# Remote firefighting robot

**What and who.** A radio-controlled robot with a water cannon and a camera head. Industrial and city fire brigades will send it into fuel stores and tunnels where crews can't go.

**Volume and cost**
- 120 a year.
- Build cost €25,000 each; tooling €20,000 in all.
- We are a sheet-metal and machining shop with two welders. Large moulds and press tools are out.

**Size and mass**
- Passes a 900 mm clear doorway.
- At most 1,600 mm long and 1,050 mm high, however its moving parts stand.
- 180 kg.

**Driving**
- 3 km/h on the level.
- Climbs a 25° ramp and a 150 mm step.
- Pulls its hose with 1,000 N on level, dry concrete.
- 48 V supply; one hour at 1,700 W.

**Water**
- 40 L/s at 10 bar, as a jet or as a cone of at least 80°.
- Aims 25° to each side, and from level to 75° up.
- Full flow is wanted at every elevation.
- The jet must not slide or tip the robot on wet concrete (friction 0.5), with nobody holding it.
- Hose side: G3 thread for the brigades' DN80 coupling.
- Cannon mount: DN65 PN16 flange, four M16 on a 145 mm circle, so that brigades can fit other cannons.

**Seeing**
- Daylight and thermal pictures, all round and 50° up and down.
- A gas reading.

**Environment and safety**
- IP65, -15 to +50 °C, close to flames.
- Water left standing must not freeze in the pipes.
- One stop button halts every drive and shuts off the water, even if the electronics fail.
- A dead robot can be towed out.

---

## The jet is stronger than the robot

For 40 L/s at 10 bar with some in hand, I take a nozzle equal to a 37 mm orifice, 1,075 mm². Its reaction is 2 × pressure × area, or 2.15 kN; I use 220 N a bar. A level jet on a wet floor would need 2,200 / 0.5 = 4,400 N of weight, about 450 kg. The brief allows 180.

Ballast is therefore out. A rear prop would have to be lowered before each shot and would hinder driving. I limit the pressure by elevation instead, because a raised gun presses the robot down. With water aboard I reckon on 2,090 N of weight:

- Level, 4 bar: 880 / 2,090 needs a friction of 0.42.
- From 35°, 8.2 bar: 0.47.
- From 45°, 10.5 bar: 0.44.

Tipping is less critical. Level at 4 bar, 880 N at 534 mm gives 470 N·m, against about 960 N·m of weight about the rear road wheels.

## A low cannon and a high head

The jet's height sets the tipping moment, so the deck steps down from 395 to 310 mm at the front and the cannon stands there. On the upper deck each bar would tip the robot by 19 N·m more. The gooseneck lies level and stays below about 610 mm. The head stands behind it on a closed shell, its tilt axis at 748 mm, and looks over it.

The water enters at the rear, drops into an 88.9 x 2 mm stainless pipe along the hull and rises under the cannon. At a 15 bar test the pipe's hoop stress is 1.5 × 86.9 / 4 = 33 MPa. Drain valves under the pipe and in the cannon's flange open when pressure falls, against frost. Four sprinklers branch off the pipe to wet the robot.

## Aiming without fighting the water

The jet's line passes through both the slew and elevation axes. An offset of only 27 mm would put 60 N·m on a drive, which is its whole rated torque: 20 N·m from a worm gearmotor through 53:17 teeth. With no offset the drives work against seal friction and the gun's weight: 8 kg at 150 mm is 12 N·m. The worms lock themselves.

Both axes use one swivel design. Water pushes it apart with 4.5 kN at 10 bar on a 76 mm seal, so each has a preloaded pair of 80 mm angular contact bearings. A second seal and a weep hole keep leaks out of them. The sockets differ, and so do the gears' stop notches; the rest is shared.

A fixed baffle spreads the water at 45° from the axis, a 90° cone. A sleeve sliding 30 mm gathers it into a jet. Changing the baffle's gap instead would change the flow and the reaction with it.

## Shutting off without the controller

A wafer valve under the cannon is held open electrically and shut by a spring. Its supply runs through pressure switches and a gun-angle switch that embody the three limits, so a cut lead shuts the cannon. The stop button cuts all eight drives through relays. Fast closing would hammer the hose, so the spring acts in two stages, 0.4 s and then 4 s.

## Steps, ramps and hose

A 250 mm wheel meets a 150 mm step above its own centre and can't roll over it. A track with its front sprocket's axis at 224 mm meets it below. I buy rubber tracks 136 mm wide, since a mould for our own would take the tooling budget.

Each side has an 850 W motor. Through 35:1 at 90 % it gives 85 N·m, or 786 N at the 108 mm pitch radius, and 3.5 km/h. The pair pulls 1,570 N. A 25° ramp takes 883 N of weight and about 190 N of rolling loss.

Eight sprung arms carry the road wheels, with one spring to each pair. A rigid row would be cheaper but would stand on a few wheels over rubble. Each wheel rises about 27 mm. The steepest jet adds 2.3 kN and moves the load forward to about 880 mm from the hull's rear face, still behind the front bogie's centre at 920 mm. I estimate 1,050 N on a front wheel.

A bolt moves the rear idler through 35 mm to tension the track; its axle then clamps the setting.

## A hull from flat sheet

The hull is laser-cut and folded S355, 2 to 2.5 mm thick, with 4 and 5 mm doublers where the tracks pull. An aluminium tub would be lighter, but it costs more and the stainless pipe couldn't be welded into it. With two welders and this price, steel wins. Folds save seams, and the covers' screw bosses are blind, so their holes don't open the hull.

Road wheels, rims and bearing housings are turned 6061, the driven hubs 7075. One rim design serves all four sprockets and idlers, eight to a robot. The track drives' shafts and the wheels' axles are C45, the gears for the cannon 42CrMo4.

The head's tee-shaped barrel is the exception. Milling its hollow halves from solid would waste hours, so they are investment cast in A356 and only seats, seam and holes are machined. Their wax dies and the tyre mould are the main tooling.

## Turning the cameras

Pan and tilt each have the same 2.5 N·m worm gearmotor and 18:72 gear pair, about 9.5 N·m. Six kilograms out of balance by 50 mm takes 3 N·m. Leads run through the hollow pan shaft to a slip ring, so pan can't wind them up. A cable loop would be cheaper, but would need a hard stop.

## Power and cables

Two 24 V, 40 Ah packs lie low beside the pipe. Their 1,920 Wh last 1.13 h at 1,700 W. Drivers, fuses and the control board sit on a tray under the shell. Cables to the cannon leave through glands and hang in slack loops across its axes. A pull knob lifts both brakes for towing.

## Assembly and service

The hull is welded with its pipework and painted. On each side, suspension and idler go on first, then the motor unit slides in through the nose and the track goes on. Plumbing is fitted and tested before packs and tray go in. Shell, head and cannon follow. With the rear panel off and the cables unplugged, fourteen screws free the shell; the nose cover gives access to the drives.

## Check against the brief

- **Doorway:** met, 820 mm.
- **Length:** met, about 1,460 mm with the gun slightly raised.
- **Height:** met, about 930 mm with the long camera pod tilted 60° down.
- **Mass:** missed. My sum is about 203 kg: 111 for the frame with its drives, 52 for the running gear, 17 for the packs, 23 for head and cannon. The steel hull is the trade-off. Will the buyer take 203 kg plus the two valves still to be added? Otherwise hull and running gear must lose 23 kg and the valves' weight, and 8.2 bar at 35° would then need a friction of 0.51, so that limit would have to drop.
- **Speed:** met, 3.5 km/h.
- **Ramp:** met on drive force; grip to be tested.
- **Step:** to be tested.
- **Hose pull:** met on drive force, about 1,360 N after rolling loss; grip to be tested.
- **One hour at 1,700 W, 48 V:** met on nominal capacity for power drawn. With both motors giving 850 W at their shafts, losses bring it slightly under an hour. Cold packs give less: their capacity at -15 °C must be checked, and larger ones fitted if it is under 1,700 Wh.
- **Flow:** 46 L/s with 10 bar at the nozzle. The bends take some pressure, so flow at 10 bar on the inlet is to be tested.
- **Cone:** 90° by geometry; to be tested.
- **Aim:** met, 30° each side and 0 to 85°.
- **Full flow at every elevation:** missed. 10 bar is allowed only from 45° up. From 35°, 8.2 bar gives about 42 L/s; below that, 4 bar gives about 29 L/s. A level full jet takes about 450 kg straight ahead and more at full slew, so I ask the buyer which should give way, weight or low-angle flow.
- **Stability:** missed when the pump runs up fast, otherwise to be tested. At full slew I estimate a needed friction of 0.49, almost no margin. A pump run up in under a second can push the robot back before the valve shuts. Lower pressure limits and a first stage that shuts the valve quicker, and further than to 50° open, must keep it still in both cases; tests on a tether have to set them, at a cost in flow.
- **Hose thread and cannon flange:** met, G3 and four M16 on a 145 mm circle.
- **Cameras:** met in range, 60° up and down and 350° of pan, which has no stop and can run on. The gooseneck hides near ground, so a nose camera covers it. A steeply raised nozzle reaches about 805 mm and hides a strip ahead from the thermal camera; a taller pedestal must lift the head over it, and the height limit leaves 120 mm.
- **Gas reading:** met, by a detector on the shell's front.
- **Fuel stores:** not shown. No part is specified for explosive air, and the detector doesn't read fuel vapour. I ask the buyer whether the robot must enter such air; if so, both must change.
- **IP65, temperature, frost, flames:** to be tested. About 30 mm of water stays on the cannon's shut valve, below its drain, and can freeze; the controller must reopen the valve once the hose is slack.
- **Stop button:** met for the drives and the cannon. Missed for the four sprinklers, which branch off ahead of the valve and run until the hose is shut. They must be fed through a spring-shut valve on the stop circuit, with its own drain against frost. I estimate a 15 bar hammer peak against PN16 fittings, so the pump must stay at or below 14 bar; to be tested. A quicker and longer first stage of the cannon's valve can raise that peak, so a relief valve ahead of the cannon, set above the pump's 14 bar and spilling outside the hull, must hold it under 16 bar; its size is to be worked out.
- **Towing when dead:** the brakes lift by hand and the hull has towing eyes; the drag of the gearboxes is to be tested.
- **Cost and tooling:** not costed. Folded sheet, bought tracks, and shared rims, swivels and head drives serve them. Prices, and two welders' hours for 120 hulls a year, must be added up before release.

The model below has none of these changes yet. Its release waits for the stability tests, both added valves, the taller pedestal, the costing and the buyer's answers on mass, low-angle flow and explosive air.

design.py (build123d, millimetres) builds the pieces and their assembly, and ends with product, the parts list, where each made piece names the folder of its shop programs. Its other words: bodies: what moves as one, the first standing still; joins: how the copies of a body hold; joints: a tree, each at 0 in the pose drawn; stops: copies that meet at the end of a range; couples: gears, screws, belts and cables; rolls: how it runs on the floor; springs: their two ends; cables: drawn only; order: each copy with the way it comes from, and how far; show: about six seconds of the product at work; along: threaded on before the wire is fixed; yearly: how many are made in a year; spec: the ratings, loads, sizes and flows of such a product; drives: what moves each axis; tools: tool points with their payload. Part 1 of 5:

FILE: design.py
"""Tracked firefighting robot: welded hull, two sprung tracks, water monitor and pan-tilt camera head."""
import math
from functools import cache

from build123d import *


# x is to the right, y forward from the hull's rear face, z up. Pairs such as IDLER are (y, z).

# ---- Hull
HULL_HALF, SIDE_T, SKIN_T, DECK_T = 235, 2.5, 2, 2.5
INSIDE = HULL_HALF - SIDE_T
DECK_Z, BAND_Y, BAND_Z = 395, 155, 370
TAIL_TOP, TAIL_FOOT = 293, 185
BELLY_Z, NOSE_Y = 130, 1260
KEEL, CHIN = (245, 1205), 150  # ends of the flat belly, foot of the nose
FORE_Z, STEP = 310, (832, 872)  # the deck steps down, to keep the jet low and the cameras' view free
SEAM_Y = 1160  # butt weld of belly and nose
TURRET_Y, TURRET_R = 84, 74
HATCH = (202, 238, 745)  # half width, rear and front edge of the deck opening
COAMING, COAMING_H, COAMING_T, COAMING_BEND = (204.5, 213, 770), 25, 1.5, 2  # the upstand round the hatch, outside
NOSE_HOLE, NOSE_HOLE_Z = (430, 114), 229
NOSE_SCREWS = [(x, v) for x in (-219, -73, 73, 219) for v in (-68, 68)]
BOSS_D, BOSS_L, BOSS_HOLE = 9, 15, 9.3  # blind bosses for the covers' screws
LAMP_X, NOSE_CAMERA = 110, (0, 33)
MEMBER, MEMBER_T, MEMBERS = 30, 1.5, ((176, DECK_Z), (900, FORE_Z), (1060, FORE_Z))
IDLER_DOUBLER, DRIVE_DOUBLER, DOUBLER_ENDS = 5, 4, (185, 1105)  # plates inside the hull's sides that take the tracks' pull
EYE_W, EYE_T, EYE_H, EYE_D, EYES = 80, 6, 60, 30, ((540, DECK_Z - 20), (1210, FORE_Z))  # for lifting and towing
ISOLATOR_X, RELEASE_X, BILGE = 175, 110, (-100, 280)
PORT_X, PORT_Z, PANEL_HOLE = 80, 270, 22.3  # reversing camera and charging socket
CHARGE_DIODE, CHARGE_DIODE_PITCH = (84, 227), 28

# ---- Shell
FOAM_T, FOAM_GAP = 3, 2  # cover gaskets: free, and squeezed by a third on the bosses
SEAL_T, SEAL_GAP = 10, 6.5  # the shell's gasket: a bow of 2 in the weldments still leaves 15 % of squeeze
RUBBER_T, RUBBER_GAP = 2, 1.6  # flat rubber: free, and squeezed by a fifth
BASE_T, SHELL_T, FRAME_T, PANEL_T, DOUBLER_T = 2, 1.5, DECK_T, 2, 5
SHELL_Z, SHELL_TOP, SHELL_HALF = DECK_Z + SEAL_GAP + BASE_T, 546, 229
SHELL_LEAN, SHELL_SLOPE = 20, 60
SHELL_REAR = 166
SHELL_FRONT = 800
SLANT = (SHELL_TOP - SHELL_Z) / math.sin(math.radians(SHELL_SLOPE))
SHELL_SCREWS = [(x, y) for x in (-150, 0, 150) for y in (203, 814)]
SHELL_LUG, SHELL_LUG_HOLE, SHELL_TAB = (20, 4, 24), 12, 36  # angle's leg, wall and length
SIDE_SCREWS = [(s * (HULL_HALF + SHELL_LUG_HOLE), y) for s in (-1, 1) for y in (300, 460, 620, 780)]
PANEL_SCREWS = [(-200, 12), (200, 12), (-158, 149), (0, 149), (158, 149)]
RIB, RIB_V = (360, 3, 20), 30  # keeps the rear panel's lower edge on its gasket
ANTENNAS, ANTENNA_V = ((-114, 15), (28, -2), (114, -8)), 119  # x and the angle that each is set to
ANTENNA_RAKE = 35  # rearward, out of the pods' sweep
ANTENNA_D, ANTENNA_T, ANTENNA_PCR = 54, 9, 20
GLAND_X, GLAND_V, GAS, VENT = (-80, -40, 0, 40, 80), 95, (-120, 60), (130, 60)
STOP_Y, POWER_Y = 640, 560
HEAD_DOUBLER, ROOF_RIB = (190, 160), (3, 30)  # the head's seat, between two ribs from wall to wall

# ---- Tracks and wheels
TRACK_X, TRACK_W, PITCH = 342, 136, 40
BELT_T, TREAD_H, TREAD_RIB, NOTCH_X, NOTCH_W = 13, 9, 1.5, 24.5, 11
CORD, LUG_H, LUG_W = BELT_T / 2, 18, 26
SAG_R = 9000
IDLER = (94, 240)
SPROCKET, TEETH, TOOTH_T = (1178, 224), 17, 10
RIM_R = round(TEETH * PITCH / (2 * math.pi) - CORD, 1)
WHEEL_HALF, WHEEL_GAP, WEB = 45, 15, 23  # outer face, inner face and dish floor from the track's middle
WHEEL_R, TYRE_T = 62.5, 6
WHEEL_Z = WHEEL_R + BELT_T + TREAD_H
HUB_D, HUB_FLANGE, HUB_PCR = 66, 106, 43
CARRIER_D, CARRIER_T, CARRIER_FLOOR = 156, 32, 10
SLOT_SEAL, AXLE_SEAL = (100, 110.8, 3), (23.2, 2.7)  # the carrier's O-ring grooves: diameters and depth
TENSION_X, BLOCK = 216, (30, 40, 88)
TAKE_UP, SLACKEN = 18, 17  # the idler's travel: 1.1 % of the track's length to take up, and as much to fit it
BOGIE_Y, PIVOT_Y, PIVOT_Z, BOGIE_T = (333, 920), 28, 160, 10  # weight and the steepest jet together bear at y 880, between the bogies
ARM_X, ARM_T, ARM_REACH, SWING = 272, 20, 80, 17
PIVOT_D, PIVOT_COLLAR, PIVOT_BOSS, PIVOT_NIPPLE = 20, 12, (38, 70), 40  # the boss reaches out toward the wheel's middle
PIVOT_BUSH, PIVOT_SEAL, THRUST_WASHER = (24, 20), (26, 4), (36, 1.5)  # outside diameter and width
SEAT, STOP_R, BUFFER_D = (-48, 74), 55, 22  # spring seat and stop pin from the pivot
SPRING_D, SPRING_WIRE, SPRING_COILS, SPRING_FREE, CUP_T = 48, 7, 8, 145, 6  # 44 N/mm
SPRING_L = 2 * (PIVOT_Y - SEAT[0] - CUP_T)
ROLLER_Y, ROLLER_R, ROLLER_X = 50, 38, 312
DRIVE_PCR, DRIVE_BOSS, MOTOR_DEPTH, MOTOR_PCR, RATIO = 55, 80, 115, 57.5, 35

# ---- Waterway
PIPE_D, PIPE_T, PIPE_BEND = 88.9, 2, 76  # DN80, short radius
STUB = (FORE_Z - 12, DECK_Z + 11)
INLET_Z, MAIN_Z = STUB[1] + PIPE_BEND, STUB[0] - PIPE_BEND
INLET_Y, INLET_BORE, COUPLING_D = -76, 71, 102
G3, G12, G14 = (87.884, 2.309), (20.955, 1.814), (13.157, 1.337)  # ISO 228 pipe threads: diameter, pitch
SPRINKLER_X, SPRINKLER_Y, SPRINKLER_Z, RISER_L, RISER_FLATS = 252, (365, 735), 368, 109, 25
TEE_D, BRANCH_D, BRANCH_BORE, BRANCH_START, BRANCH_HOLE = 32, 17.2, 10.8, 7, 17.5
BULKHEAD_D, BULKHEAD_L, BULKHEAD_SEAT, BULKHEAD_FLANGE = 27, 28, 21, (36, 2)
GAUGE_Y, SWITCH_BARS = (520, 570, 620, 670), (4, 8.2, 10.5)  # the transmitter, then the pressure switches with their settings
TAPPING_D, DRAIN_Y, DRAIN_D, DRAIN_RECESS = 20, 800, 40, 20

# ---- Monitor
MONITOR_Y = 980
FLANGE_D, FLANGE_PCR, FLANGE_TURN = 185, 72.5, 45  # DN65 PN16 flange
DECK_FLANGE_T, VALVE_T, FLANGE_T = 18, 46, 27
VALVE_Z = FORE_Z + DECK_FLANGE_T + VALVE_T / 2
SLEW_Z = FORE_Z + DECK_FLANGE_T + VALVE_T + FLANGE_T
NECK_D, NECK_BORE, NECK_BEND = 73, 67, 63.5
CASE_R, CASE_H, CASE_PCR, LID_T, LOBE_R, LOBE_PCR = 73, 44, 67, 6, 33, 27.5
SPINDLE_L, SOCKET_L = 70, 36  # their thin necks keep the welds 18 and more from the fits
SPOOL_L = SPINDLE_L + SOCKET_L  # the jet passes through both axes, so its reaction loads neither drive
SWIVEL_M, SWIVEL_TEETH, SWIVEL_PINION, PINION_W = 2, 53, 17, 17
LOBE = SWIVEL_M * (SWIVEL_TEETH + SWIVEL_PINION) / 2
ELEVATION_POSE = 25
ELEVATION_X, ELEVATION_Y, ELEVATION_Z = NECK_BEND + SPINDLE_L, MONITOR_Y + 2 * NECK_BEND, SLEW_Z + SPINDLE_L + NECK_BEND
NOZZLE_L, SLEEVE_L, SPRAY, ACTUATOR_R = 203.5, 140, 30, 66
BARREL_L, NOZZLE_SEAT, THROAT, SPIDER_T, NOZZLE_D = 51, 20, 139, 10, 92
NOZZLE_THREAD = (80, 2)
GUIDE_Z, GUIDE_W, GUIDE_T, NOZZLE_SEALS = (75, 149), 6.3, 1.5, (68, 156)  # the sleeve's guide rings, between a wiper and the pressure seal

# ---- Camera head
HEAD_Y, PEDESTAL_Z, TILT_Z, TILT_POSE = 378, 580, 748, 48
MOUNT_PCR, MOUNT_ANGLES, PEDESTAL_PCR = 78.5, (20, 160, 200, 340), 88
PEDESTAL_D, PEDESTAL_H, PEDESTAL_FLANGE, PEDESTAL_FOOT, PEDESTAL_FACET = 168, 77, 194, 12, 76
PEDESTAL_BORE, MOUNT_SPIGOT = 146, 7
BARREL_R, BARREL_HALF, BARREL_T, SKIRT = 76, 77, 5, 90
FLOOR = (46, 56)  # the neck's floor, below the tilt axis
LUG_R, LUG_ANGLE, LUG_L = 71.5, 54, 12
PRY_ANGLE, PRY_NOTCH = 30, (5, 1.5)
MOUNT_NECK, MOUNT_FLANGES, GUSSETS, GUSSET_T = 140, (4, 5), 6, 3
DISC_X, SADDLE_W, SADDLE_T, SADDLE_SCREW = 82.5, 66, 4, (22, 54)
POD_X, POD_D, POD_BORE, POD_FRONT, POD_REAR = 130, 92, 76, 96, {"short": 82, "long": 174}
POD_SCREWS = [(u, v) for u in (-22, 22) for v in (-8, 8)]
CAP_D = {"short": 92, "long": 104}
HOOD_R, HOOD_T, HOOD_L, HOOD_WRAP, HOOD_SCREWS = 56.15, 1.5, 218, (44, 125), (-40, 70)
HEAD_M, HEAD_TEETH, PINION_TEETH, PAN_PCR = 1, 72, 18, 40
HEAD_PINION, HEAD_SENSOR, POST_R, DRIVE_TURN = (-27, 36), (-27, 2), 62, -35
HEAD_MOTOR_SCREWS = [(u, v) for u in (-37, -4) for v in (27, 45)]
HOME_FLAG, HOME_GAP = (6, 10, 1.8), 0.5  # a steel pin in the bronze gear: diameter, length, height
TILT_RANGE = 60  # each way from level
SLIP_RING_L, SLIP_RING_PCR, SLIP_RING_TURN = 33, 21, -35

# ---- Electrics
PACK, PACK_X, PACK_Y, STRAP_W, STRAP_T, CLEAT = (145, 276, 190), 126, 550, 40, 2, (60, 25, 8)
PAD, PAD_Y, PACK_STOP = (130, 20), 110, (3, 160, 12)
STRAP_SCREW = PACK[1] / 2 + 17
TRAY_HALF, TRAY_Y, TRAY_T = 160, (217, 766), 3
TRAY_SCREWS = [(x, y) for x in (-130, 130) for y in (226, 757)]
UNITS = {  # places on the tray, size, and the distance of the two fixing screws
    "Track driver": ([(-112, 590), (112, 590)], (90, 150, 42), 120),
    "Converter": ([(0, 590)], (74, 110, 34), 90),
    "Main fuse": ([(125, 330)], (30, 84, 26), 64),
    "Branch fuses": ([(104, 258)], (48, 36, 24), 20),
    "Minus bar": ([(-125, 330)], (30, 84, 26), 64),
    "Contactor": ([(50, 300)], (56, 70, 58), 50),
    "Data radio": ([(-45, 268)], (60, 44, 22), 30),
    "Video transmitter": ([(-50, 345)], (64, 70, 26), 50),
}
BOARD_T = 1.6
CONTROL_AT, CONTROL_SIZE, CONTROL_STAND = (0, 452), (170, 100), 12
CONTROL_HOLES = [(x, y) for x in (-80, 0, 80) for y in (-22, 22)]
CONTROL_PLUGS = {"valve": (-68, 43), "spray": (-46, 43), "slew": (-24, 43), "elevation": (-2, 43), "pressure": (17, 43), "supply": (36, 43),
                 "gas": (55, 43), "lamps": (72, 43), "left driver": (-68, -43), "left brake": (-50, -43), "radio": (-32, -43),
                 "head": (-10, -43), "stop": (12, -43), "coil": (28, -43), "right brake": (46, -43), "right driver": (66, -43),
                 "switches": (17, 25), "aim": (17, 16), "left release": (-68, -32), "right release": (66, -32)}
HEAD_BOARD_Y, HEAD_BOARD_SIZE, HEAD_BOARD_STAND, HEAD_HOLE_Y = 17, (78, 54), 10, -36
HEAD_BOARD_HOLES = [(x, y) for x in (-34, 34) for y in (-6, 22)]
HEAD_PLUGS = {"tilt": (-26, -21), "supply": (-6.5, -21), "camera": (7.5, -21), "pan": (26, -21)}

# ---- Standard parts
COARSE = {3: 0.5, 4: 0.7, 5: 0.8, 6: 1, 8: 1.25, 10: 1.5, 12: 1.75, 16: 2, 20: 2.5}
CLEAR = {3: 3.4, 4: 4.5, 5: 5.5, 6: 6.6, 8: 9, 10: 11, 12: 12.5, 16: 16.5, 20: 20.5}
FLATS = {5: 8, 6: 10, 8: 13, 10: 16, 12: 18, 16: 24, 20: 30}
BEARINGS = {"6001": (12, 28, 8), "6005": (25, 47, 12), "6204": (20, 47, 14), "6205": (25, 52, 15), "6206": (30, 62, 16), "71816": (80, 100, 10)}
CIRCLIPS = {12: (11.5, 1), 20: (19, 1.2), 25: (23.9, 1.2), 30: (28.6, 1.5)}  # DIN 471: groove, thickness
WASHERS = {5: (5.3, 15, 1.2), 16: (17, 28, 2.5), 20: (21, 34, 3)}  # ISO 7093 for M5; the others ISO 7092, which bear on an inner ring only
GROOVE_W = {1: 1.3, 1.2: 1.3, 1.5: 1.6}
CLINCH_HOLE = 5.4  # for an M4 self-clinching nut
SLIP = 0.02  # comes off a shaft in a standing bearing ring or a keyed hub
TIGHT = 0.02  # interference of a bearing's outer ring
KEY_PLAY = 0.06  # a hub's keyway is D10
ON = (Align.CENTER, Align.CENTER, Align.MIN)
UNDER = (Align.CENTER, Align.CENTER, Align.MAX)


# ======================================================================== Sketches and features

def polar(r, angle):
    return r * math.cos(math.radians(angle)), r * math.sin(math.radians(angle))


def ring_of(r, count, start=0):
    return [polar(r, start + 360 * k / count) for k in range(count)]


def outline(*corners):
    """A face on XY from corners (x, y) or (x, y, radius)."""
    points, ends = [Vector(*c[:2]) for c in corners], []
    for k, (p, corner) in enumerate(zip(points, corners)):
        back, on = (points[k - 1] - p).normalized(), (points[(k + 1) % len(points)] - p).normalized()
        cut = corner[2] / math.tan(math.radians(back.get_angle(on)) / 2) if corner[2:] else 0
        ends.append((p + back * cut, -back, p + on * cut))
    arcs = [Edge.make_tangent_arc(*end) for end in ends if end[0] != end[2]]
    lines = [Edge.make_line(a[2], b[0]) for a, b in zip(ends, ends[1:] + ends[:1]) if a[2] != b[0]]
    face = Face(Wire(arcs + lines))
    return face if face.normal_at().Z > 0 else -face


def half(*corners):
    """The half section of a turned piece, on XZ, from corners (diameter, z) or (diameter, z, chamfer)."""
    points, broken = [Vector(c[0] / 2, 0, c[1]) for c in corners], []
    for k, (p, corner) in enumerate(zip(points, corners)):
        sides = (points[k - 1], points[(k + 1) % len(points)])
        broken += [p + (q - p).normalized() * corner[2] for q in sides] if corner[2:] else [p]
    return Face(Wire.make_polygon(broken))


def annulus(bore, d):
    return Face(Wire.make_circle(d / 2), [Wire.make_circle(bore / 2)])


def sector(inner, outer, start, end):
    """The part of a ring between two angles."""
    return Face(Wire([*(Edge.make_three_point_arc(*[polar(r, a) for a in (start, (start + end) / 2, end)]) for r in (inner, outer)),
                      *(Edge.make_line(polar(inner, a), polar(outer, a)) for a in (start, end))]))


def folded(path, t, radius):
    """The section of a bent sheet: its one face follows the path, the metal lies on the left."""
    points = [Vector(p) for p in path]
    lefts = [(b - a).normalized().rotate(Axis.Z, 90) for a, b in zip(points, points[1:])]
    outer, inner = [path[0]], [tuple(points[0] + lefts[0] * t)[:2]]
    for p, m, n in zip(points[1:], lefts, lefts[1:]):
        q, convex = p + (m + n) * (t / (1 + m.dot(n))), m.cross(n).Z > 0
        outer.append((p.X, p.Y, radius + t * convex))
        inner.append((q.X, q.Y, radius + t * (not convex)))
    return outline(*outer, path[-1], tuple(points[-1] + lefts[-1] * t)[:2], *inner[::-1])


def teardrop(big, small, apart):
    """Two circles on the x axis with their tangents."""
    angle = math.degrees(math.acos((big - small) / apart))
    a, b = Vector(polar(big, angle)), Vector(polar(small, angle)) + Vector(apart, 0)
    c, d = Vector(b.X, -b.Y), Vector(a.X, -a.Y)
    return Face(Wire([Edge.make_three_point_arc(a, (-big, 0), d), Edge.make_line(d, c),
                      Edge.make_three_point_arc(c, (apart + small, 0), b), Edge.make_line(b, a)]))


def involute_teeth(module, teeth):
    """A spur gear's outline, 20 degrees, with a tooth on +x and a tenth of the module in backlash per pair."""
    pitch, roll = module * teeth / 2, lambda a: math.tan(a) - a
    base, root, tip = pitch * math.cos(math.radians(20)), pitch - 1.25 * module, pitch + module
    thick = (math.pi / 2 - 0.05) * module / (2 * pitch) + roll(math.radians(20))
    start, edges = max(base, root + 0.3 * module), []
    flank = [(r, math.degrees(thick - roll(math.acos(base / r)))) for r in (start, (2 * start + tip) / 3, tip)]
    foot = flank[0][1] + math.degrees(0.1 * module / root)
    for k in range(teeth):
        at = lambda r, a: Vector(polar(r, a + 360 * k / teeth))
        edges += [Edge.make_line(at(root, -foot), at(start, -flank[0][1])),
                  Edge.make_three_point_arc(*[at(r, -a) for r, a in flank]),
                  Edge.make_three_point_arc(*[at(tip, s * flank[2][1]) for s in (-1, 0, 1)]),
                  Edge.make_three_point_arc(*[at(r, a) for r, a in flank[::-1]]),
                  Edge.make_line(at(start, flank[0][1]), at(root, foot)),
                  Edge.make_three_point_arc(at(root, foot), at(root, 180 / teeth), at(root, 360 / teeth - foot))]
    return Face(Wire(edges))


def holes(places, d, depth=None):
    """Holes along -z of each place: right through, or to a depth."""
    with Locations(*places):
        if depth:
            Cylinder(d / 2, depth, align=UNDER, mode=Mode.SUBTRACT)
        else:
            Hole(d / 2)


def tapped(places, d, depth):
    """Blind coarse threads, drilled three pitches deeper."""
    holes(places, d, depth)
    holes(places, round(d - COARSE[d], 1), depth + 3 * COARSE[d])


def on_top(points, z):
    return [Pos(x, y, z) for x, y in points]


def facing(point, way, x=None):
    """A place whose z points the given way."""
    return Plane(origin=point, x_dir=x, z_dir=way).location


def keyway(bore, width, depth, count=1):
    """Broached keyways right through, the first on +x."""
    with BuildSketch() as slot:
        with PolarLocations(0, count):
            Rectangle(bore / 2 + depth, width + KEY_PLAY, align=(Align.MIN, Align.CENTER))
    extrude(slot.sketch, 100, both=True, mode=Mode.SUBTRACT)


def key_place(d, z, depth):
    """The floor of a keyseat on the +x side of a shaft."""
    return facing((d / 2 - depth, 0, z), (1, 0, 0), (0, 0, 1))


def keyseat(place, length, width):
    with BuildSketch() as slot:
        SlotOverall(length, width)
    extrude(place * slot.sketch, 8, mode=Mode.SUBTRACT)


def flat_places(across, z):
    return [facing((s * across / 2, 0, z), (s, 0, 0), (0, 0, 1)) for s in (-1, 1)]


def spanner_flats(across, z, width):
    with Locations(*flat_places(across, z)):
        Box(width, 40, 5, align=ON, mode=Mode.SUBTRACT)


def clip_groove(d, z, way, shaft=None):
    """Corners of a DIN 471 groove whose ring bears at z and lies toward way, in rising z."""
    groove, t = CIRCLIPS[d]
    low, high = sorted((z, z + way * GROOVE_W[t]))
    return [(shaft or d, low), (groove, low), (groove, high), (shaft or d, high)]


def square_groove(d, floor, z, width):
    """Corners of a groove centred at z, in rising z."""
    return [(d, z - width / 2), (floor, z - width / 2), (floor, z + width / 2), (d, z + width / 2)]


def ring_groove(d, z, cord):
    """An O-ring's groove, for a fifth of squeeze."""
    return square_groove(d, round(d) - 1.6 * cord, z, 1.26 * cord)


def bearing_seat(name):
    """Diameter and width of the N7 seat that holds a bearing's outer ring."""
    return BEARINGS[name][1] - TIGHT, BEARINGS[name][2]


def stud_end(d, shoulder, end):
    """Corners of a threaded end with its relief, from the shoulder to the axis."""
    way, p = math.copysign(1, end - shoulder), COARSE[d]
    return [(d - 1.5 * p, shoulder), (d - 1.5 * p, shoulder + way * 2 * p), (d, shoulder + way * 2 * p), (d, end, 0.7 * p), (0, end)]


def washer_end(d, shoulder, end):
    """A threaded end behind a land that centres its washer."""
    bore, _, t = WASHERS[d]
    return [(bore - 0.1, shoulder), (bore - 0.1, shoulder + t), *stud_end(d, shoulder + t, end)]


# ======================================================================== Hull

HULL_PROFILE = [(BAND_Y, DECK_Z), (BAND_Y, BAND_Z), (0, TAIL_TOP), (0, TAIL_FOOT), (KEEL[0], BELLY_Z), (KEEL[1], BELLY_Z),
                (NOSE_Y, CHIN), (NOSE_Y, FORE_Z), (STEP[1], FORE_Z), (STEP[0], DECK_Z)]
HULL_RADII = (0, 2, 4, 4, 4, 5, 5, 0, 2.5, 5)
TAIL_SEAM = (KEEL[0] / 4, TAIL_FOOT + (BELLY_Z - TAIL_FOOT) / 4)
TAIL_PATH = [(BAND_Y, DECK_Z - DECK_T), *HULL_PROFILE[1:4], TAIL_SEAM]
BELLY_PATH = [TAIL_SEAM, HULL_PROFILE[4], (SEAM_Y, BELLY_Z)]
NOSE_PATH = [(SEAM_Y, BELLY_Z), *HULL_PROFILE[5:7], (NOSE_Y, FORE_Z - DECK_T)]
DECK_PATH = [*HULL_PROFILE[7:], HULL_PROFILE[0]]
TURRET_LEG, TURRET_H = BAND_Y + SKIN_T - TURRET_Y, DECK_Z - DECK_T - TAIL_TOP
MEMBER_VENT = facing((100, 0, -MEMBER / 2), (0, 0, -1))  # for welding
TAIL_SLOPE = math.atan2(BAND_Z - TAIL_TOP, BAND_Y)
REAR = facing((0, 0, 0), (0, -1, 0), (1, 0, 0))
NOSE = facing((0, NOSE_Y, NOSE_HOLE_Z), (0, 1, 0), (-1, 0, 0))
STEP_WALL = facing((0, sum(STEP) / 2, (DECK_Z + FORE_Z) / 2), (0, DECK_Z - FORE_Z, STEP[1] - STEP[0]), (1, 0, 0))
CHARGE_SCREWS = [(CHARGE_DIODE[0] + s * CHARGE_DIODE_PITCH / 2, CHARGE_DIODE[1]) for s in (-1, 1)]


def sag_centre():
    a, b = Vector(IDLER), Vector(SPROCKET)
    return (a + b) / 2 + (b - a).normalized().rotate(Axis.Z, 90) * math.sqrt((SAG_R + RIM_R) ** 2 - (b - a).length ** 2 / 4)


def roller_holes():
    """The bogie plate's two upper holes: the rear bogie has its roller in the first, the front one in the second."""
    centre, found = sag_centre(), []
    for y, way in zip(BOGIE_Y, (-1, 1)):
        z = centre.Y - math.sqrt((SAG_R + ROLLER_R) ** 2 - (y + way * ROLLER_Y - centre.X) ** 2)
        found.append((way * ROLLER_Y, round(z - PIVOT_Z, 1)))
    return found


BOGIE_HOLES = {16: [(-PIVOT_Y, 0), (PIVOT_Y, 0)], 12: [(-PIVOT_Y - STOP_R, 0), (PIVOT_Y + STOP_R, 0), *roller_holes()]}


def hull_outline():
    return outline(*[(*p, r) for p, r in zip(HULL_PROFILE, HULL_RADII)])


def idler_slot():
    with BuildSketch() as slot:
        with Locations((IDLER[0] + (SLACKEN - TAKE_UP) / 2, IDLER[1])):
            SlotCenterToCenter(TAKE_UP + SLACKEN, CLEAR[20])
    return slot.sketch


def drive_holes():
    with BuildSketch() as seat:
        with Locations(SPROCKET):
            Circle(DRIVE_BOSS / 2 + 0.2)
            with PolarLocations(DRIVE_PCR, 4, 45):
                Circle(CLEAR[8] / 2)
    return seat.sketch


def make_hull_side():
    with BuildPart() as side:
        with BuildSketch():
            add(hull_outline())
            add([idler_slot(), drive_holes()], mode=Mode.SUBTRACT)
            for d, points in BOGIE_HOLES.items():
                with Locations(*[(y + u, PIVOT_Z + v) for y in BOGIE_Y for u, v in points]):
                    Circle(CLEAR[d] / 2, mode=Mode.SUBTRACT)
            with Locations(*[(y, SPRINKLER_Z) for y in SPRINKLER_Y]):
                Circle(BULKHEAD_D / 2 + 0.15, mode=Mode.SUBTRACT)
        extrude(amount=SIDE_T)
    return side.part


def make_idler_doubler():
    """Fills the tail up to the cross member and is welded all round."""
    with BuildPart() as doubler:
        with BuildSketch():
            add(hull_outline())
            offset(amount=-SKIN_T, kind=Kind.INTERSECTION)
            Rectangle(DOUBLER_ENDS[0], DECK_Z - DECK_T - MEMBER, align=Align.MIN, mode=Mode.INTERSECT)
            add(idler_slot(), mode=Mode.SUBTRACT)
            with Locations((0, IDLER[1])):  # room for the tension cup
                RectangleRounded(36, 20, 4, mode=Mode.SUBTRACT)
        extrude(amount=IDLER_DOUBLER)
    return doubler.part


def make_drive_doubler():
    """Fills the nose up to the cross member and is welded all round."""
    with BuildPart() as doubler:
        with BuildSketch():
            add(hull_outline())
            offset(amount=-DECK_T, kind=Kind.INTERSECTION)
            with Locations((DOUBLER_ENDS[1], 0)):
                Rectangle(NOSE_Y - DOUBLER_ENDS[1], FORE_Z - DECK_T - MEMBER, align=Align.MIN, mode=Mode.INTERSECT)
            add(drive_holes(), mode=Mode.SUBTRACT)
        extrude(amount=DRIVE_DOUBLER)
    return doubler.part


def make_lifting_eye():
    """Takes a 2 t shackle."""
    with BuildPart() as eye:
        extrude(outline((-EYE_W / 2, 0), (EYE_W / 2, 0), (28, EYE_H + 28, 27), (-28, EYE_H + 28, 27)), EYE_T)
        holes([Pos(0, EYE_H)], EYE_D)
    return eye.part


def make_tail_plate():
    along = TURRET_Y / math.cos(TAIL_SLOPE)
    slope = Plane((0, 0, TAIL_TOP), (1, 0, 0), (0, -math.sin(TAIL_SLOPE), math.cos(TAIL_SLOPE)))
    with BuildPart() as tail:
        extrude(Plane.YZ * folded(TAIL_PATH, SKIN_T, SKIN_T), INSIDE, both=True)
        with BuildSketch(slope):  # the notch that the turret wall stands in
            with Locations((0, along - SKIN_T * math.tan(TAIL_SLOPE))):
                Ellipse(TURRET_R + 0.2, (TURRET_R + 0.2) / math.cos(TAIL_SLOPE))
                Rectangle(2 * TURRET_R + 0.4, 130, align=(Align.CENTER, Align.MIN))
        extrude(amount=40, both=True, mode=Mode.SUBTRACT)
        for points, d in (([(s * TENSION_X, IDLER[1]) for s in (-1, 1)], 27.3), ([(s * PORT_X, PORT_Z) for s in (-1, 1)], PANEL_HOLE),
                          (CHARGE_SCREWS, CLEAR[4])):
            holes([REAR * p for p in on_top(points, 0)], d, SKIN_T)
    return tail.part


def make_belly_plate():
    with BuildPart() as belly:
        extrude(Plane.YZ * folded(BELLY_PATH, SKIN_T, SKIN_T), INSIDE, both=True)
        holes([Pos(0, DRAIN_Y, BELLY_Z)], DRAIN_D + 0.3)
        holes([Pos(*BILGE, BELLY_Z)], 16.3)
    return belly.part


def make_nose_plate():
    with BuildPart() as nose:
        extrude(Plane.YZ * folded(NOSE_PATH, DECK_T, DECK_T), INSIDE, both=True)
        with BuildSketch(Plane(NOSE)):
            RectangleRounded(*NOSE_HOLE, 8)
        extrude(amount=-DECK_T, mode=Mode.SUBTRACT)
        holes([NOSE * p for p in on_top(NOSE_SCREWS, 0)], BOSS_HOLE, DECK_T)
    return nose.part


def make_deck():
    with BuildPart() as deck:
        extrude(Plane.YZ * folded(DECK_PATH, DECK_T, DECK_T), INSIDE, both=True)
        with BuildSketch(Plane.XY.offset(DECK_Z)):  # the turret's roof
            with Locations((0, TURRET_Y)):
                Rectangle(2 * TURRET_R, BAND_Y - TURRET_Y, align=(Align.CENTER, Align.MIN))
                add(Face(Wire([Edge.make_three_point_arc((-TURRET_R, 0), (0, -TURRET_R), (TURRET_R, 0)), Edge.make_line((TURRET_R, 0), (-TURRET_R, 0))])))
        extrude(amount=-DECK_T)
        with BuildSketch(Plane.XY.offset(DECK_Z)):
            with Locations((0, (HATCH[1] + HATCH[2]) / 2)):
                RectangleRounded(2 * HATCH[0], HATCH[2] - HATCH[1], 15)
        extrude(amount=-DECK_T, mode=Mode.SUBTRACT)
        holes([Pos(0, TURRET_Y, DECK_Z), Pos(0, MONITOR_Y, FORE_Z)], PIPE_D + 0.4, DECK_T)
        holes([STEP_WALL * Pos(x, 0) for x in (ISOLATOR_X, RELEASE_X)], PANEL_HOLE, DECK_T)
        holes(on_top(SHELL_SCREWS + TRAY_SCREWS, DECK_Z), BOSS_HOLE, DECK_T)
    return deck.part


def make_turret_wall():
    r = TURRET_R - SKIN_T / 2
    with BuildPart() as wall:
        with BuildSketch():
            with BuildLine():
                Line((-r, TURRET_LEG), (-r, 0))
                ThreePointArc((-r, 0), (0, -r), (r, 0))
                Line((r, 0), (r, TURRET_LEG))
            trace(line_width=SKIN_T)
        extrude(amount=TURRET_H)
    return wall.part


def make_cross_member():
    with BuildPart() as tube:
        with BuildSketch(Plane.YZ):
            RectangleRounded(MEMBER, MEMBER, 2 * MEMBER_T)
            RectangleRounded(MEMBER - 2 * MEMBER_T, MEMBER - 2 * MEMBER_T, MEMBER_T, mode=Mode.SUBTRACT)
        extrude(amount=INSIDE, both=True)
        holes([MEMBER_VENT], 4, 3)
    return tube.part


def make_battery_cleat():
    with BuildPart() as cleat:
        Box(*CLEAT, align=ON)
        holes([Pos()], 6)
    return cleat.part


def make_pack_stop():
    with BuildPart() as stop:
        Box(*PACK_STOP, align=ON)
    return stop.part


def make_screw_boss(proud=FOAM_GAP):
    """Seal-welded from inside; z = 0 is its tip, which stands proud of the sheet and stops the cover."""
    seat = -proud - DECK_T
    with BuildPart() as boss:
        revolve(half((0, -BOSS_L), (BOSS_D + 2, -BOSS_L, 0.5), (BOSS_D + 2, seat), (BOSS_D, seat), (BOSS_D, 0, 0.3), (0, 0)), Axis.Z)
        tapped([Pos()], 5, 9.5)
    return boss.part


def make_shell_boss():
    return make_screw_boss(SEAL_GAP)


def make_shell_lug():
    """An angle on the hull's side; z = 0 is its top, which stops the shell."""
    leg, wall, length = SHELL_LUG
    with BuildPart() as lug:
        extrude(Plane.XZ * outline((0, 0), (0, -leg), (wall, -leg), (wall, -wall), (leg, -wall), (leg, 0)), length / 2, both=True)
        holes([Pos(SHELL_LUG_HOLE, 0)], 5)
    return lug.part


COAMING_Y, COAMING_LEG = (COAMING[1] + COAMING[2]) / 2, (COAMING[2] - COAMING[1]) / 2
COAMING_PATH = [(-COAMING[0], 0), (-COAMING[0], -COAMING_LEG), (COAMING[0], -COAMING_LEG), (COAMING[0], 0)]


def make_coaming():
    """Two of these, butt-welded, keep what passes the shell's gasket out of the hatch."""
    with BuildPart() as coaming:
        extrude(folded(COAMING_PATH, COAMING_T, COAMING_BEND), COAMING_H)
    return coaming.part


NOSE_COVER = (2 * INSIDE, NOSE_HOLE[1] + 40, 6)


def make_nose_cover():
    with BuildPart() as cover:
        with BuildSketch():
            RectangleRounded(*NOSE_COVER)
        extrude(amount=PANEL_T)
        holes(on_top(NOSE_SCREWS, 0), CLEAR[5] + 0.5)
        holes(on_top([(-LAMP_X, 0), (LAMP_X, 0), NOSE_CAMERA], 0), PANEL_HOLE)
    return cover.part


def make_nose_gasket():
    with BuildPart() as gasket:
        with BuildSketch():
            RectangleRounded(*NOSE_COVER)
            RectangleRounded(*NOSE_HOLE, 8, mode=Mode.SUBTRACT)
        extrude(amount=FOAM_T)
        holes(on_top(NOSE_SCREWS, 0), BOSS_HOLE)
    return gasket.part


# ======================================================================== Shell

REAR_SLOPE = Pos(0, SHELL_REAR, SHELL_Z) * Rot(SHELL_SLOPE, 0, 0)
FRONT_SLOPE = Pos(0, SHELL_FRONT, SHELL_Z) * Rot(0, 0, 180) * Rot(SHELL_SLOPE, 0, 0)
SHELL_RUN = (SHELL_TOP - SHELL_Z) / math.tan(math.radians(SHELL_SLOPE))
MOUNT_SCREWS, ANTENNA_SCREWS = [polar(MOUNT_PCR, a) for a in MOUNT_ANGLES], ring_of(ANTENNA_PCR, 3, 30)


def shell_half(z):
    return SHELL_HALF - (z - SHELL_Z) * math.tan(math.radians(SHELL_LEAN))


SHELL_BEND, SHELL_FOOT = 2, SHELL_Z + SHELL_T * math.sin(math.radians(SHELL_LEAN))
SHELL_PATH = [(s * shell_half(z), z) for s, z in ((1, SHELL_FOOT), (1, SHELL_TOP), (-1, SHELL_TOP), (-1, SHELL_FOOT))]


def gable(low, high, inset=0, radius=2):
    """An end wall of the shell in its own plane, between two heights along the slope."""
    w = [shell_half(SHELL_Z + v * math.sin(math.radians(SHELL_SLOPE))) - inset for v in (low, high)]
    return outline((-w[0], low, radius), (w[0], low, radius), (w[1], high, radius), (-w[1], high, radius))


def make_shell():
    lean = math.radians(SHELL_LEAN)
    knee = SHELL_TOP - (SHELL_BEND + SHELL_T) * (1 - math.sin(lean))
    rear, front = SHELL_REAR + SHELL_RUN, SHELL_FRONT - SHELL_RUN
    with BuildPart() as shell:
        extrude(Plane.XZ.offset(-rear) * folded(SHELL_PATH, SHELL_T, SHELL_BEND), front - rear, (0, 1, 0))
        for s in (-1, 1):  # the sides run on down the two slopes
            for top, end in ((rear, SHELL_REAR + 0.3), (front, SHELL_FRONT - 0.3)):
                corner = Face(Wire.make_polygon([(s * shell_half(z), y, z) for y, z in ((top, knee), (top, SHELL_FOOT), (end, SHELL_FOOT))]))
                extrude(corner, SHELL_T, (-s * math.cos(lean), 0, -math.sin(lean)))
        head = Pos(0, HEAD_Y, SHELL_TOP)
        holes([head * p for p in on_top(MOUNT_SCREWS, 0)], CLEAR[5] + 1, SHELL_T)
        holes([head * Pos(0, HEAD_HOLE_Y)], 28, SHELL_T)
        holes([head * Pos(x, y + HEAD_BOARD_Y) for x, y in HEAD_BOARD_HOLES], 4.2, SHELL_T)
        holes(on_top([(0, STOP_Y), (0, POWER_Y)], SHELL_TOP), PANEL_HOLE, SHELL_T)
    return shell.part


def oblong(w, rear, front, radius):
    return outline((-w, rear, radius), (w, rear, radius), (w, front, radius), (-w, front, radius))


BASE_HALF, BASE_REAR = HULL_HALF - 2, SHELL_REAR - 3


def make_shell_base():
    with BuildPart() as base:
        with BuildSketch():
            add(oblong(BASE_HALF, BASE_REAR, SHELL_FRONT + 25, 3))
            with Locations(*[(0, y) for x, y in SIDE_SCREWS if x > 0]):  # tabs for the side screws
                RectangleRounded(2 * (HULL_HALF + SHELL_LUG[0]), SHELL_TAB, 8)
            add(oblong(COAMING[0] + 2.5, COAMING[1] - 2, COAMING[2] + 2, 4), mode=Mode.SUBTRACT)
        extrude(amount=BASE_T)
        holes(on_top(SHELL_SCREWS + SIDE_SCREWS, 0), CLEAR[5] + 0.5)
    return base.part


def make_shell_gasket():
    """A narrow band under the shell's walls."""
    band, front = 14, SHELL_FRONT + 4
    with BuildPart() as gasket:
        with BuildSketch():
            add(oblong(BASE_HALF, BASE_REAR, front, 3))
            add(oblong(BASE_HALF - band, BASE_REAR + band, front - band, 5), mode=Mode.SUBTRACT)
        extrude(amount=SEAL_T)
    return gasket.part


def rear_frame_outline():
    with BuildSketch() as frame:
        add(gable(0, SLANT - 2))
        add(gable(20, SLANT - 25, 24, 10), mode=Mode.SUBTRACT)
    return frame.sketch


def make_rear_frame():
    with BuildPart() as frame:
        extrude(rear_frame_outline(), FRAME_T)
        holes(on_top(PANEL_SCREWS, 0), BOSS_HOLE)
    return frame.part


def make_panel_gasket():
    with BuildPart() as gasket:
        extrude(rear_frame_outline(), FOAM_T)
        holes(on_top(PANEL_SCREWS, 0), BOSS_HOLE)
    return gasket.part


def make_rear_panel():
    with BuildPart() as panel:
        extrude(gable(-5, SLANT - 3, 2), PANEL_T)
        holes(on_top(PANEL_SCREWS, 0), CLEAR[5] + 0.5)
        for x, _ in ANTENNAS:
            holes([Pos(x, ANTENNA_V)], 14)
            holes([Pos(x, ANTENNA_V) * p for p in on_top(ANTENNA_SCREWS, 0)], CLINCH_HOLE)
    return panel.part


def make_panel_rib():
    with BuildPart() as rib:
        Box(*RIB, align=UNDER)
    return rib.part


def make_shell_front():
    with BuildPart() as front:
        extrude(gable(0, SLANT), SHELL_T)
        holes(on_top([*((x, GLAND_V) for x in GLAND_X), VENT], 0), 16.3)
        holes([Pos(*GAS)], PANEL_HOLE)
    return front.part


def make_head_doubler():
    with BuildPart() as doubler:
        with BuildSketch():
            RectangleRounded(*HEAD_DOUBLER, 3)
        extrude(amount=DOUBLER_T)
        holes([Pos()], 128)
        holes(on_top(MOUNT_SCREWS, 0), 5)
    return doubler.part


def make_roof_rib():
    """y = 0 is the roof's underside."""
    t, depth = ROOF_RIB
    top, low = (shell_half(SHELL_TOP - SHELL_T - z) - SHELL_T / math.cos(math.radians(SHELL_LEAN)) for z in (0, depth))
    with BuildPart() as rib:
        extrude(outline((-low, -depth), (low, -depth), (top, 0, 5), (-top, 0, 5)), t)
    return rib.part


def make_antenna_base():
    with BuildPart() as base:
        revolve(half((10, 0), (ANTENNA_D, 0, 0.5), (ANTENNA_D, ANTENNA_T, 1), (10, ANTENNA_T)), Axis.Z)
        with Locations(*on_top(ANTENNA_SCREWS, ANTENNA_T)):
            CounterBoreHole(CLEAR[4] / 2, 4, 4)
    return base.part


# ======================================================================== Running gear

ARM_WHEEL = (-ARM_REACH, WHEEL_Z - PIVOT_Z)
ARM_SEAT = facing((*SEAT, 0), (1, 0, 0))
STUD_NUT = -BOGIE_T - SIDE_T  # the hull's inner face, from the bogie plate's outer face
BOGIE_X = HULL_HALF + BOGIE_T
BOSS_Z = PIVOT_COLLAR + THRUST_WASHER[1]  # from the bogie plate
PIVOT_CLIP = BOSS_Z + PIVOT_BOSS[1] + THRUST_WASHER[1] + WASHERS[20][2] + 0.3
PIVOT_JOURNAL, PIVOT_END = PIVOT_D - 0.05, PIVOT_CLIP + 4.5
BOSS_NIPPLE = facing((PIVOT_BOSS[0] / 2, 0, PIVOT_NIPPLE), (1, 0, 0))
HUB_SCREWS, DRIVE_SCREWS = ring_of(HUB_PCR, 4, 45), ring_of(DRIVE_PCR, 4, 45)
RIM_WINDOWS, RIM_WINDOW_D = ring_of(74, 8, 22.5), 36
BLOCK_SPAN = (-30, BLOCK[2] - 30)
IDLER_WALL, DRIVE_WALL = SIDE_T + IDLER_DOUBLER, SIDE_T + DRIVE_DOUBLER
BLOCK_THREAD, BLOCK_THREAD_L = facing((BLOCK_SPAN[1], 0, TENSION_X - HULL_HALF + IDLER_WALL), (1, 0, 0)), 39
# Spanner flats hold each pin while its lock nut is run on: across, middle, width
PIVOT_FLATS, STOP_FLATS, ROLLER_FLATS, WHEEL_FLATS, IDLER_FLATS = (27, 6, 14), (19, 8, 12), (17, 16, 12), (24, 8, 12), (30, 44, 16)


def track_line(out):
    """The track's path in (y, z), so far outside its running face: idler, road wheels, sprocket and the sagging top run."""
    reach = PIVOT_Y + ARM_REACH
    wheels = [(Vector(IDLER), RIM_R), (Vector(BOGIE_Y[0] - reach, WHEEL_Z), WHEEL_R), (Vector(BOGIE_Y[1] + reach, WHEEL_Z), WHEEL_R), (Vector(SPROCKET), RIM_R)]
    ways = [(sag_centre() - Vector(IDLER)).normalized()]
    for (a, p), (b, q) in zip(wheels, wheels[1:]):
        ways.append((b - a).normalized().rotate(Axis.Z, -math.degrees(math.acos((p - q) / (b - a).length))))
    ways.append((sag_centre() - Vector(SPROCKET)).normalized())
    arcs = [Edge.make_tangent_arc(c + m * (r + out), m.rotate(Axis.Z, 90), c + n * (r + out)) for (c, r), m, n in zip(wheels, ways, ways[1:])]
    runs = [Edge.make_line(a @ 1, b @ 0) for a, b in zip(arcs, arcs[1:])]
    return Wire([*arcs, *runs, Edge.make_tangent_arc(arcs[-1] @ 1, arcs[-1] % 1, arcs[0] @ 0)])


LINKS = round(track_line(CORD).length / PITCH)


def make_track():
    """Endless corded rubber track; one lug stands straight ahead of the sprocket's axis."""
    cord = track_line(CORD)
    first = cord.param_at_point((SPROCKET[0] + RIM_R + CORD, SPROCKET[1], 0))
    places = []
    for k in range(2 * LINKS):
        u = (first + k / LINKS / 2) % 1
        places.append(Location(cord.position_at(u), (0, 0, math.degrees(math.atan2(*tuple(cord.tangent_at(u))[1::-1])))))
    links, between = places[::2], places[1::2]
    bar = outline((-12, 2 - CORD), (-8, -CORD - TREAD_H), (8, -CORD - TREAD_H), (12, 2 - CORD))
    rib = outline((-4, 2 - CORD), (-2, -CORD - TREAD_RIB), (2, -CORD - TREAD_RIB), (4, 2 - CORD))
    lug = outline((-10, CORD - 2), (10, CORD - 2), (5, CORD + LUG_H), (-5, CORD + LUG_H))
    band = Face(track_line(BELT_T), [track_line(0)]).fuse(*[link * bar for link in links], *[place * rib for place in between])
    band -= Rectangle(3000, 10, align=(Align.CENTER, Align.MAX))  # the floor flattens the corners of the outermost bars
    notch = Face(track_line(BELT_T + TREAD_H + 3), [track_line(BELT_T + 2)])
    with BuildPart() as track:
        extrude(Pos(0, 0, -TRACK_W / 2) * band, TRACK_W, (0, 0, 1), clean=False)
        extrude([Pos(0, 0, s * NOTCH_X - NOTCH_W / 2) * notch for s in (-1, 1)], NOTCH_W, (0, 0, 1), clean=False, mode=Mode.SUBTRACT)
        extrude([link * Pos(0, 0, -LUG_W / 2) * lug for link in links], LUG_W, (0, 0, 1), clean=False)
    return track.part


def make_wheel_rim():
    """Two of these carry the track at each sprocket and idler; z is from the track's middle."""
    d = 2 * RIM_R
    with BuildPart() as rim:
        revolve(half((HUB_D, TOOTH_T / 2, 0.5), (HUB_FLANGE, TOOTH_T / 2, 0.5), (HUB_FLANGE, WHEEL_GAP + 1), (d, WHEEL_GAP + 1, 2), (d, WHEEL_HALF, 1),
                     (d - 10, WHEEL_HALF, 0.5), (d - 10, WEB, 2), (HUB_D, WEB, 0.5)), Axis.Z)
        holes(on_top(HUB_SCREWS, 0), CLEAR[8])
        holes(on_top(RIM_WINDOWS, 0), RIM_WINDOW_D)
    return rim.part


def make_sprocket_wheel():
    tip, root = RIM_R - 1.5, RIM_R - LUG_H - 2
    corners = []
    for k in range(TEETH):
        for r, across, radius in ((tip, -13, 3), (root, -6.2, 4), (root, 6.2, 4), (tip, 13, 3)):
            corners.append((*polar(r, 360 * k / TEETH + math.degrees(math.asin(across / r))), radius))
    with BuildPart() as wheel:
        extrude(outline(*corners), TOOTH_T)
        holes([Pos()], HUB_D + 0.3)
        holes(on_top(HUB_SCREWS, 0), CLEAR[8])
        holes(on_top(ring_of(60, 8, 22.5), 0), 22)
    return wheel.part


def make_idler_ring():
    with BuildPart() as ring:
        extrude(annulus(HUB_D + 0.3, HUB_FLANGE + 4), TOOTH_T)
        holes(on_top(HUB_SCREWS, 0), CLEAR[8])
    return ring.part


HUB_BACK = -WEB - 12
IDLER_END = 30
IDLER_THREAD = (-CARRIER_FLOOR - IDLER_WALL + 2, -CARRIER_FLOOR - IDLER_WALL - BLOCK[0])


def make_sprocket_hub():
    with BuildPart() as hub:
        revolve(half((30, HUB_BACK, 1), (HUB_FLANGE, HUB_BACK, 1), (HUB_FLANGE, -WEB, 0.5), (HUB_D - 0.05, -WEB), (HUB_D - 0.05, WEB, 1), (30, WEB, 0.5)), Axis.Z)
        keyway(30, 8, 3.3)
        holes(on_top(HUB_SCREWS, 0), 8)
    return hub.part

def make_idler_hub():
    d, w = bearing_seat("6205")
    with BuildPart() as hub:
        revolve(half((d, HUB_BACK, 0.5), (HUB_FLANGE, HUB_BACK, 1), (HUB_FLANGE, -WEB, 0.5), (HUB_D - 0.05, -WEB), (HUB_D - 0.05, IDLER_END, 1), (d, IDLER_END, 0.5),
                     (d, IDLER_END - w), (d - 6, IDLER_END - w), (d - 6, HUB_BACK + w), (d, HUB_BACK + w)), Axis.Z)
        holes(on_top(HUB_SCREWS, 0), 8)
    return hub.part


def make_bearing_spacer(bore, length):
    with BuildPart() as spacer:
        revolve(half((bore + 0.2, 0, 0.3), (bore + 6, 0, 0.3), (bore + 6, length, 0.3), (bore + 0.2, length, 0.3)), Axis.Z)
    return spacer.part


def make_idler_spacer():
    return make_bearing_spacer(25, IDLER_END - HUB_BACK - 2 * BEARINGS["6205"][2])


def make_wheel_spacer():
    return make_bearing_spacer(20, 2 * (WEB - BEARINGS["6204"][2]))


def make_idler_carrier(grooved=True):
    """The O-ring in its back rings the hull's slot at every setting; a second one seals the axle."""
    with BuildPart() as carrier:
        revolve(half((20, 0, 0.5), (CARRIER_D, 0, 0.5), (CARRIER_D, CARRIER_T, 1.5), (CARRIER_D - 12, CARRIER_T, 0.5), (CARRIER_D - 12, CARRIER_FLOOR, 3),
                     (AXLE_SEAL[0], CARRIER_FLOOR, 0.4), (AXLE_SEAL[0], CARRIER_FLOOR - AXLE_SEAL[1]), (20, CARRIER_FLOOR - AXLE_SEAL[1])), Axis.Z)
        if grooved:
            extrude(annulus(*SLOT_SEAL[:2]), SLOT_SEAL[2], mode=Mode.SUBTRACT)
    return carrier.part


def make_idler_axle():
    """z is from the carrier's floor. Screwed into the tension block by its flats, it clamps the hull's side."""
    seat = TRACK_X + HUB_BACK - HULL_HALF - CARRIER_FLOOR
    end = seat + IDLER_END - HUB_BACK - 0.5
    with BuildPart() as axle:
        revolve(half(*stud_end(20, IDLER_THREAD[0] + 5, IDLER_THREAD[1])[::-1], (19.95, IDLER_THREAD[0] + 5), (19.95, 0), (35, 0, 0.5), (35, seat - 6), (32, seat - 2),
                     (32, seat), (25 - SLIP, seat), (25 - SLIP, end, 0.8), *washer_end(20, end, end + 30)), Axis.Z)
        spanner_flats(*IDLER_FLATS)
    return axle.part


def make_tension_block():
    """Slides on the idler doubler; z is along the axle, x toward the bolt."""
    with BuildPart() as block:
        with Locations((sum(BLOCK_SPAN) / 2, 0, 0)):
            Box(BLOCK[2], BLOCK[1], BLOCK[0], align=UNDER)
        holes([Pos()], 20)
        tapped([BLOCK_THREAD], 10, BLOCK_THREAD_L)
    return block.part


def make_tension_cup():
    with BuildPart() as cup:
        revolve(half((CLEAR[10], -16), (27, -16, 0.5), (27, 0), (31, 0), (31, 1.5, 0.5), (24, 1.5, 0.3), (24, -8), (CLEAR[10], -8)), Axis.Z)
    return cup.part


def make_bogie_plate():
    with BuildPart() as plate:
        extrude(outline((-104, -24, 12), (104, -24, 12), (104, 20, 20), (64, 149, 16), (-64, 149, 16), (-104, 20, 20)), BOGIE_T)
        holes(on_top(BOGIE_HOLES[16], 0), 16)
        holes(on_top(BOGIE_HOLES[12], 0), 12.2)
        holes([Pos(0, 72)], 100)
    return plate.part


def make_swing_arm():
    """A bell crank: wheel below and behind the pivot, spring above; the large hole meets the stop pin both ways."""
    first, last = Vector(polar(STOP_R, 180)), Vector(polar(STOP_R, 180 + SWING))
    u, v = ARM_WHEEL
    with BuildPart() as arm:
        extrude(outline((26, -12, 26), (26, 26, 26), (SEAT[0], 36, 12), (SEAT[0], SEAT[1] + 20, 8), (SEAT[0] - 28, SEAT[1] + 20, 14), (-92, 0, 40),
                        (u - 22, v - 14, 19), (u + 6, v - 25, 19)), ARM_T / 2, both=True)
        holes([Pos()], PIVOT_BOSS[0] + 0.4)
        holes([Pos(u, v)], 16)
        holes([Pos((first + last) / 2)], round(BUFFER_D + (last - first).length, 1))
        tapped([ARM_SEAT], 8, 17)
    return arm.part


def make_pivot_boss(stock=0):
    """Welded through the arm and then reamed; z is outward. Its bushes span 62 and bear 4 MPa under the steepest jet; grease fills the room between the seals."""
    (d, length), (seal, width), bore = PIVOT_BOSS, PIVOT_SEAL, PIVOT_BUSH[0] - 2 * stock
    shoulder = ARM_X - ARM_T / 2 - BOGIE_X - BOSS_Z
    with BuildPart() as boss:
        revolve(half((seal, 0, 0.3), (d + 6, 0, 0.5), (d + 6, shoulder), (d, shoulder), (d, length, 1), (seal, length, 0.3), (seal, length - width), (bore, length - width, 0.3 + stock),
                     (bore, width, 0.3 + stock), (seal, width)), Axis.Z)
        holes([BOSS_NIPPLE], 6, 10)
    return boss.part


def make_pivot_pin(stock=0):
    """Its journal is hardened and then ground."""
    d = PIVOT_JOURNAL + 2 * stock
    relief = square_groove(d, PIVOT_D - 0.5, PIVOT_COLLAR + 0.65, 1.3)[1:]  # the wheel runs out here
    with BuildPart() as pin:
        revolve(half(*stud_end(16, STUD_NUT + 6, STUD_NUT - 22)[::-1], (15.95, STUD_NUT + 6), (15.95, 0), (32, 0, 0.5), (32, PIVOT_COLLAR, 0.5), *relief,
                     *clip_groove(PIVOT_D, PIVOT_CLIP, 1, d), (d, PIVOT_END, 1 + stock), (0, PIVOT_END)), Axis.Z)
        spanner_flats(*PIVOT_FLATS)
    return pin.part


def make_stop_pin():
    collar = ARM_X - ARM_T / 2 - 1 - BOGIE_X
    with BuildPart() as pin:
        revolve(half(*stud_end(12, STUD_NUT + 5, STUD_NUT - 16)[::-1], (11.95, STUD_NUT + 5), (11.95, 0), (22, 0, 0.5), (22, collar, 0.5), (14, collar),
                     (14, collar + ARM_T + 3, 1), (0, collar + ARM_T + 3)), Axis.Z)
        spanner_flats(*STOP_FLATS)
    return pin.part


def make_stop_buffer():
    with BuildPart() as buffer:
        extrude(annulus(14, BUFFER_D), ARM_T + 2)
    return buffer.part


def make_spring_cup():
    spigot = SPRING_D - 2 * SPRING_WIRE - 2
    with BuildPart() as cup:
        revolve(half((CLEAR[8], 0), (SPRING_D + 1, 0, 0.5), (SPRING_D + 1, CUP_T, 0.5), (spigot, CUP_T), (spigot, CUP_T + 10, 3), (15, CUP_T + 10), (15, CUP_T), (CLEAR[8], CUP_T)), Axis.Z)
    return cup.part


def make_bogie_spring():
    with BuildPart() as spring:
        extrude(annulus(SPRING_D - 2 * SPRING_WIRE, SPRING_D), SPRING_L)
    return spring.part


def make_wheel_axle():
    """z is from the arm's outer face."""
    seat = TRACK_X - WEB - ARM_X - ARM_T / 2
    end = seat + 2 * WEB - 0.5
    with BuildPart() as axle:
        revolve(half(*stud_end(16, 6 - ARM_T, -ARM_T - 22)[::-1], (15.97, 6 - ARM_T), (15.97, 0), (27, 0, 0.5), (27, seat, 0.5), (20 - SLIP, seat), (20 - SLIP, end, 0.8),
                     *washer_end(16, end, end + 24.5)), Axis.Z)
        spanner_flats(*WHEEL_FLATS)
    return axle.part


def make_road_wheel():
    seat, w = bearing_seat("6204")
    d = 2 * (WHEEL_R - TYRE_T)
    side = [(seat - 6, WEB - w), (seat, WEB - w), (seat, WEB, 0.5), (d - 9, WEB, 2), (d - 9, WHEEL_HALF, 0.5), (d, WHEEL_HALF, 0.5), (d, WHEEL_GAP), (seat + 13, WHEEL_GAP)]
    with BuildPart() as wheel:
        revolve(half(*side, *[(c[0], -c[1], *c[2:]) for c in side[::-1]]), Axis.Z)
    return wheel.part


def make_tyre():
    d = 2 * WHEEL_R
    with BuildPart() as tyre:
        revolve(half((d - 2 * TYRE_T, 0), (d, 0, 2), (d, WHEEL_HALF - WHEEL_GAP - 1, 2), (d - 2 * TYRE_T, WHEEL_HALF - WHEEL_GAP - 1)), Axis.Z)
    return tyre.part


def make_return_roller():
    seat, w = bearing_seat("6001")
    seat -= 2 * TIGHT  # acetal needs more grip
    side = [(round(seat) - 4, 14 - w), (seat, 14 - w), (seat, 14, 0.5), (2 * ROLLER_R, 14, 2)]
    with BuildPart() as roller:
        revolve(half(*side, *[(c[0], -c[1], *c[2:]) for c in side[::-1]]), Axis.Z)
    return roller.part


def make_roller_axle():
    seat, d = ROLLER_X - 14 - BOGIE_X, 12 - SLIP
    with BuildPart() as axle:
        revolve(half(*stud_end(12, STUD_NUT + 5, STUD_NUT - 16)[::-1], (11.95, STUD_NUT + 5), (11.95, 0), (20, 0, 0.5), (20, seat - 6), (16, seat - 2), (16, seat), (d, seat),
                     *clip_groove(12, seat + 28.1, 1, d), (d, seat + 32, 0.6), (0, seat + 32)), Axis.Z)
        spanner_flats(*ROLLER_FLATS)
    return axle.part


# ---- Track drive; z is outward from the hull's outer face
DRIVE_BEARINGS, DRIVE_END = (-DRIVE_WALL - 2.5, 41), 65
DRIVE_KEYS = (key_place(25, DRIVE_BEARINGS[0] - 33, 4), key_place(30, TRACK_X - HULL_HALF - 6, 4))


def make_drive_housing():
    d, w = bearing_seat("6206")
    inner, outer = DRIVE_BEARINGS
    with BuildPart() as housing:
        revolve(half((d, inner - 4, 0.5), (DRIVE_BOSS - 0.05, inner - 4, 1), (DRIVE_BOSS - 0.05, 0), (CARRIER_D, 0, 0.5), (CARRIER_D, 10, 1), (DRIVE_BOSS - 2, 10),
                     (DRIVE_BOSS - 2, DRIVE_END, 1), (d, DRIVE_END, 0.8), (d, outer), (d - 6, outer), (d - 6, inner + w), (d, inner + w)), Axis.Z)
        holes(on_top(DRIVE_SCREWS, 0), CLEAR[8])
    return housing.part


def make_drive_shaft():
    collar, hub = DRIVE_BEARINGS[1] + BEARINGS["6206"][2], TRACK_X - HULL_HALF + HUB_BACK
    inner, end, seat = DRIVE_BEARINGS[0], TRACK_X - HULL_HALF + WEB - 0.5, 30.01  # k5
    with BuildPart() as shaft:
        revolve(half((0, inner - 58), (25 - SLIP, inner - 58, 1), (25 - SLIP, inner - 5), (seat, inner - 5, 0.8), *clip_groove(30, inner - 0.1, -1, seat), (seat, collar),
                     (38, collar, 0.5), (38, hub, 1), (30 - SLIP, hub), (30 - SLIP, end, 1), (0, end)), Axis.Z)
        tapped([Pos(0, 0, end)], 12, 26)
        for place in DRIVE_KEYS:
            keyseat(place, 40, 8)
    return shaft.part


# ======================================================================== Waterway

MAIN_START = TURRET_Y + PIPE_BEND
MAIN_L = MONITOR_Y - PIPE_BEND - MAIN_START
NIPPLE_L, NIPPLE_THREAD, COUPLING_L, RELEASE = 32, 13, 74, 8
INLET_FLOOR = INLET_Y + COUPLING_L - (TURRET_Y - PIPE_BEND - NIPPLE_L) + RUBBER_GAP
TAPPINGS = [facing((0, s * PIPE_D / 2, y - MAIN_START), (0, s, 0)) for y, s in (*((y, 1) for y in SPRINKLER_Y), (DRAIN_Y, -1))]
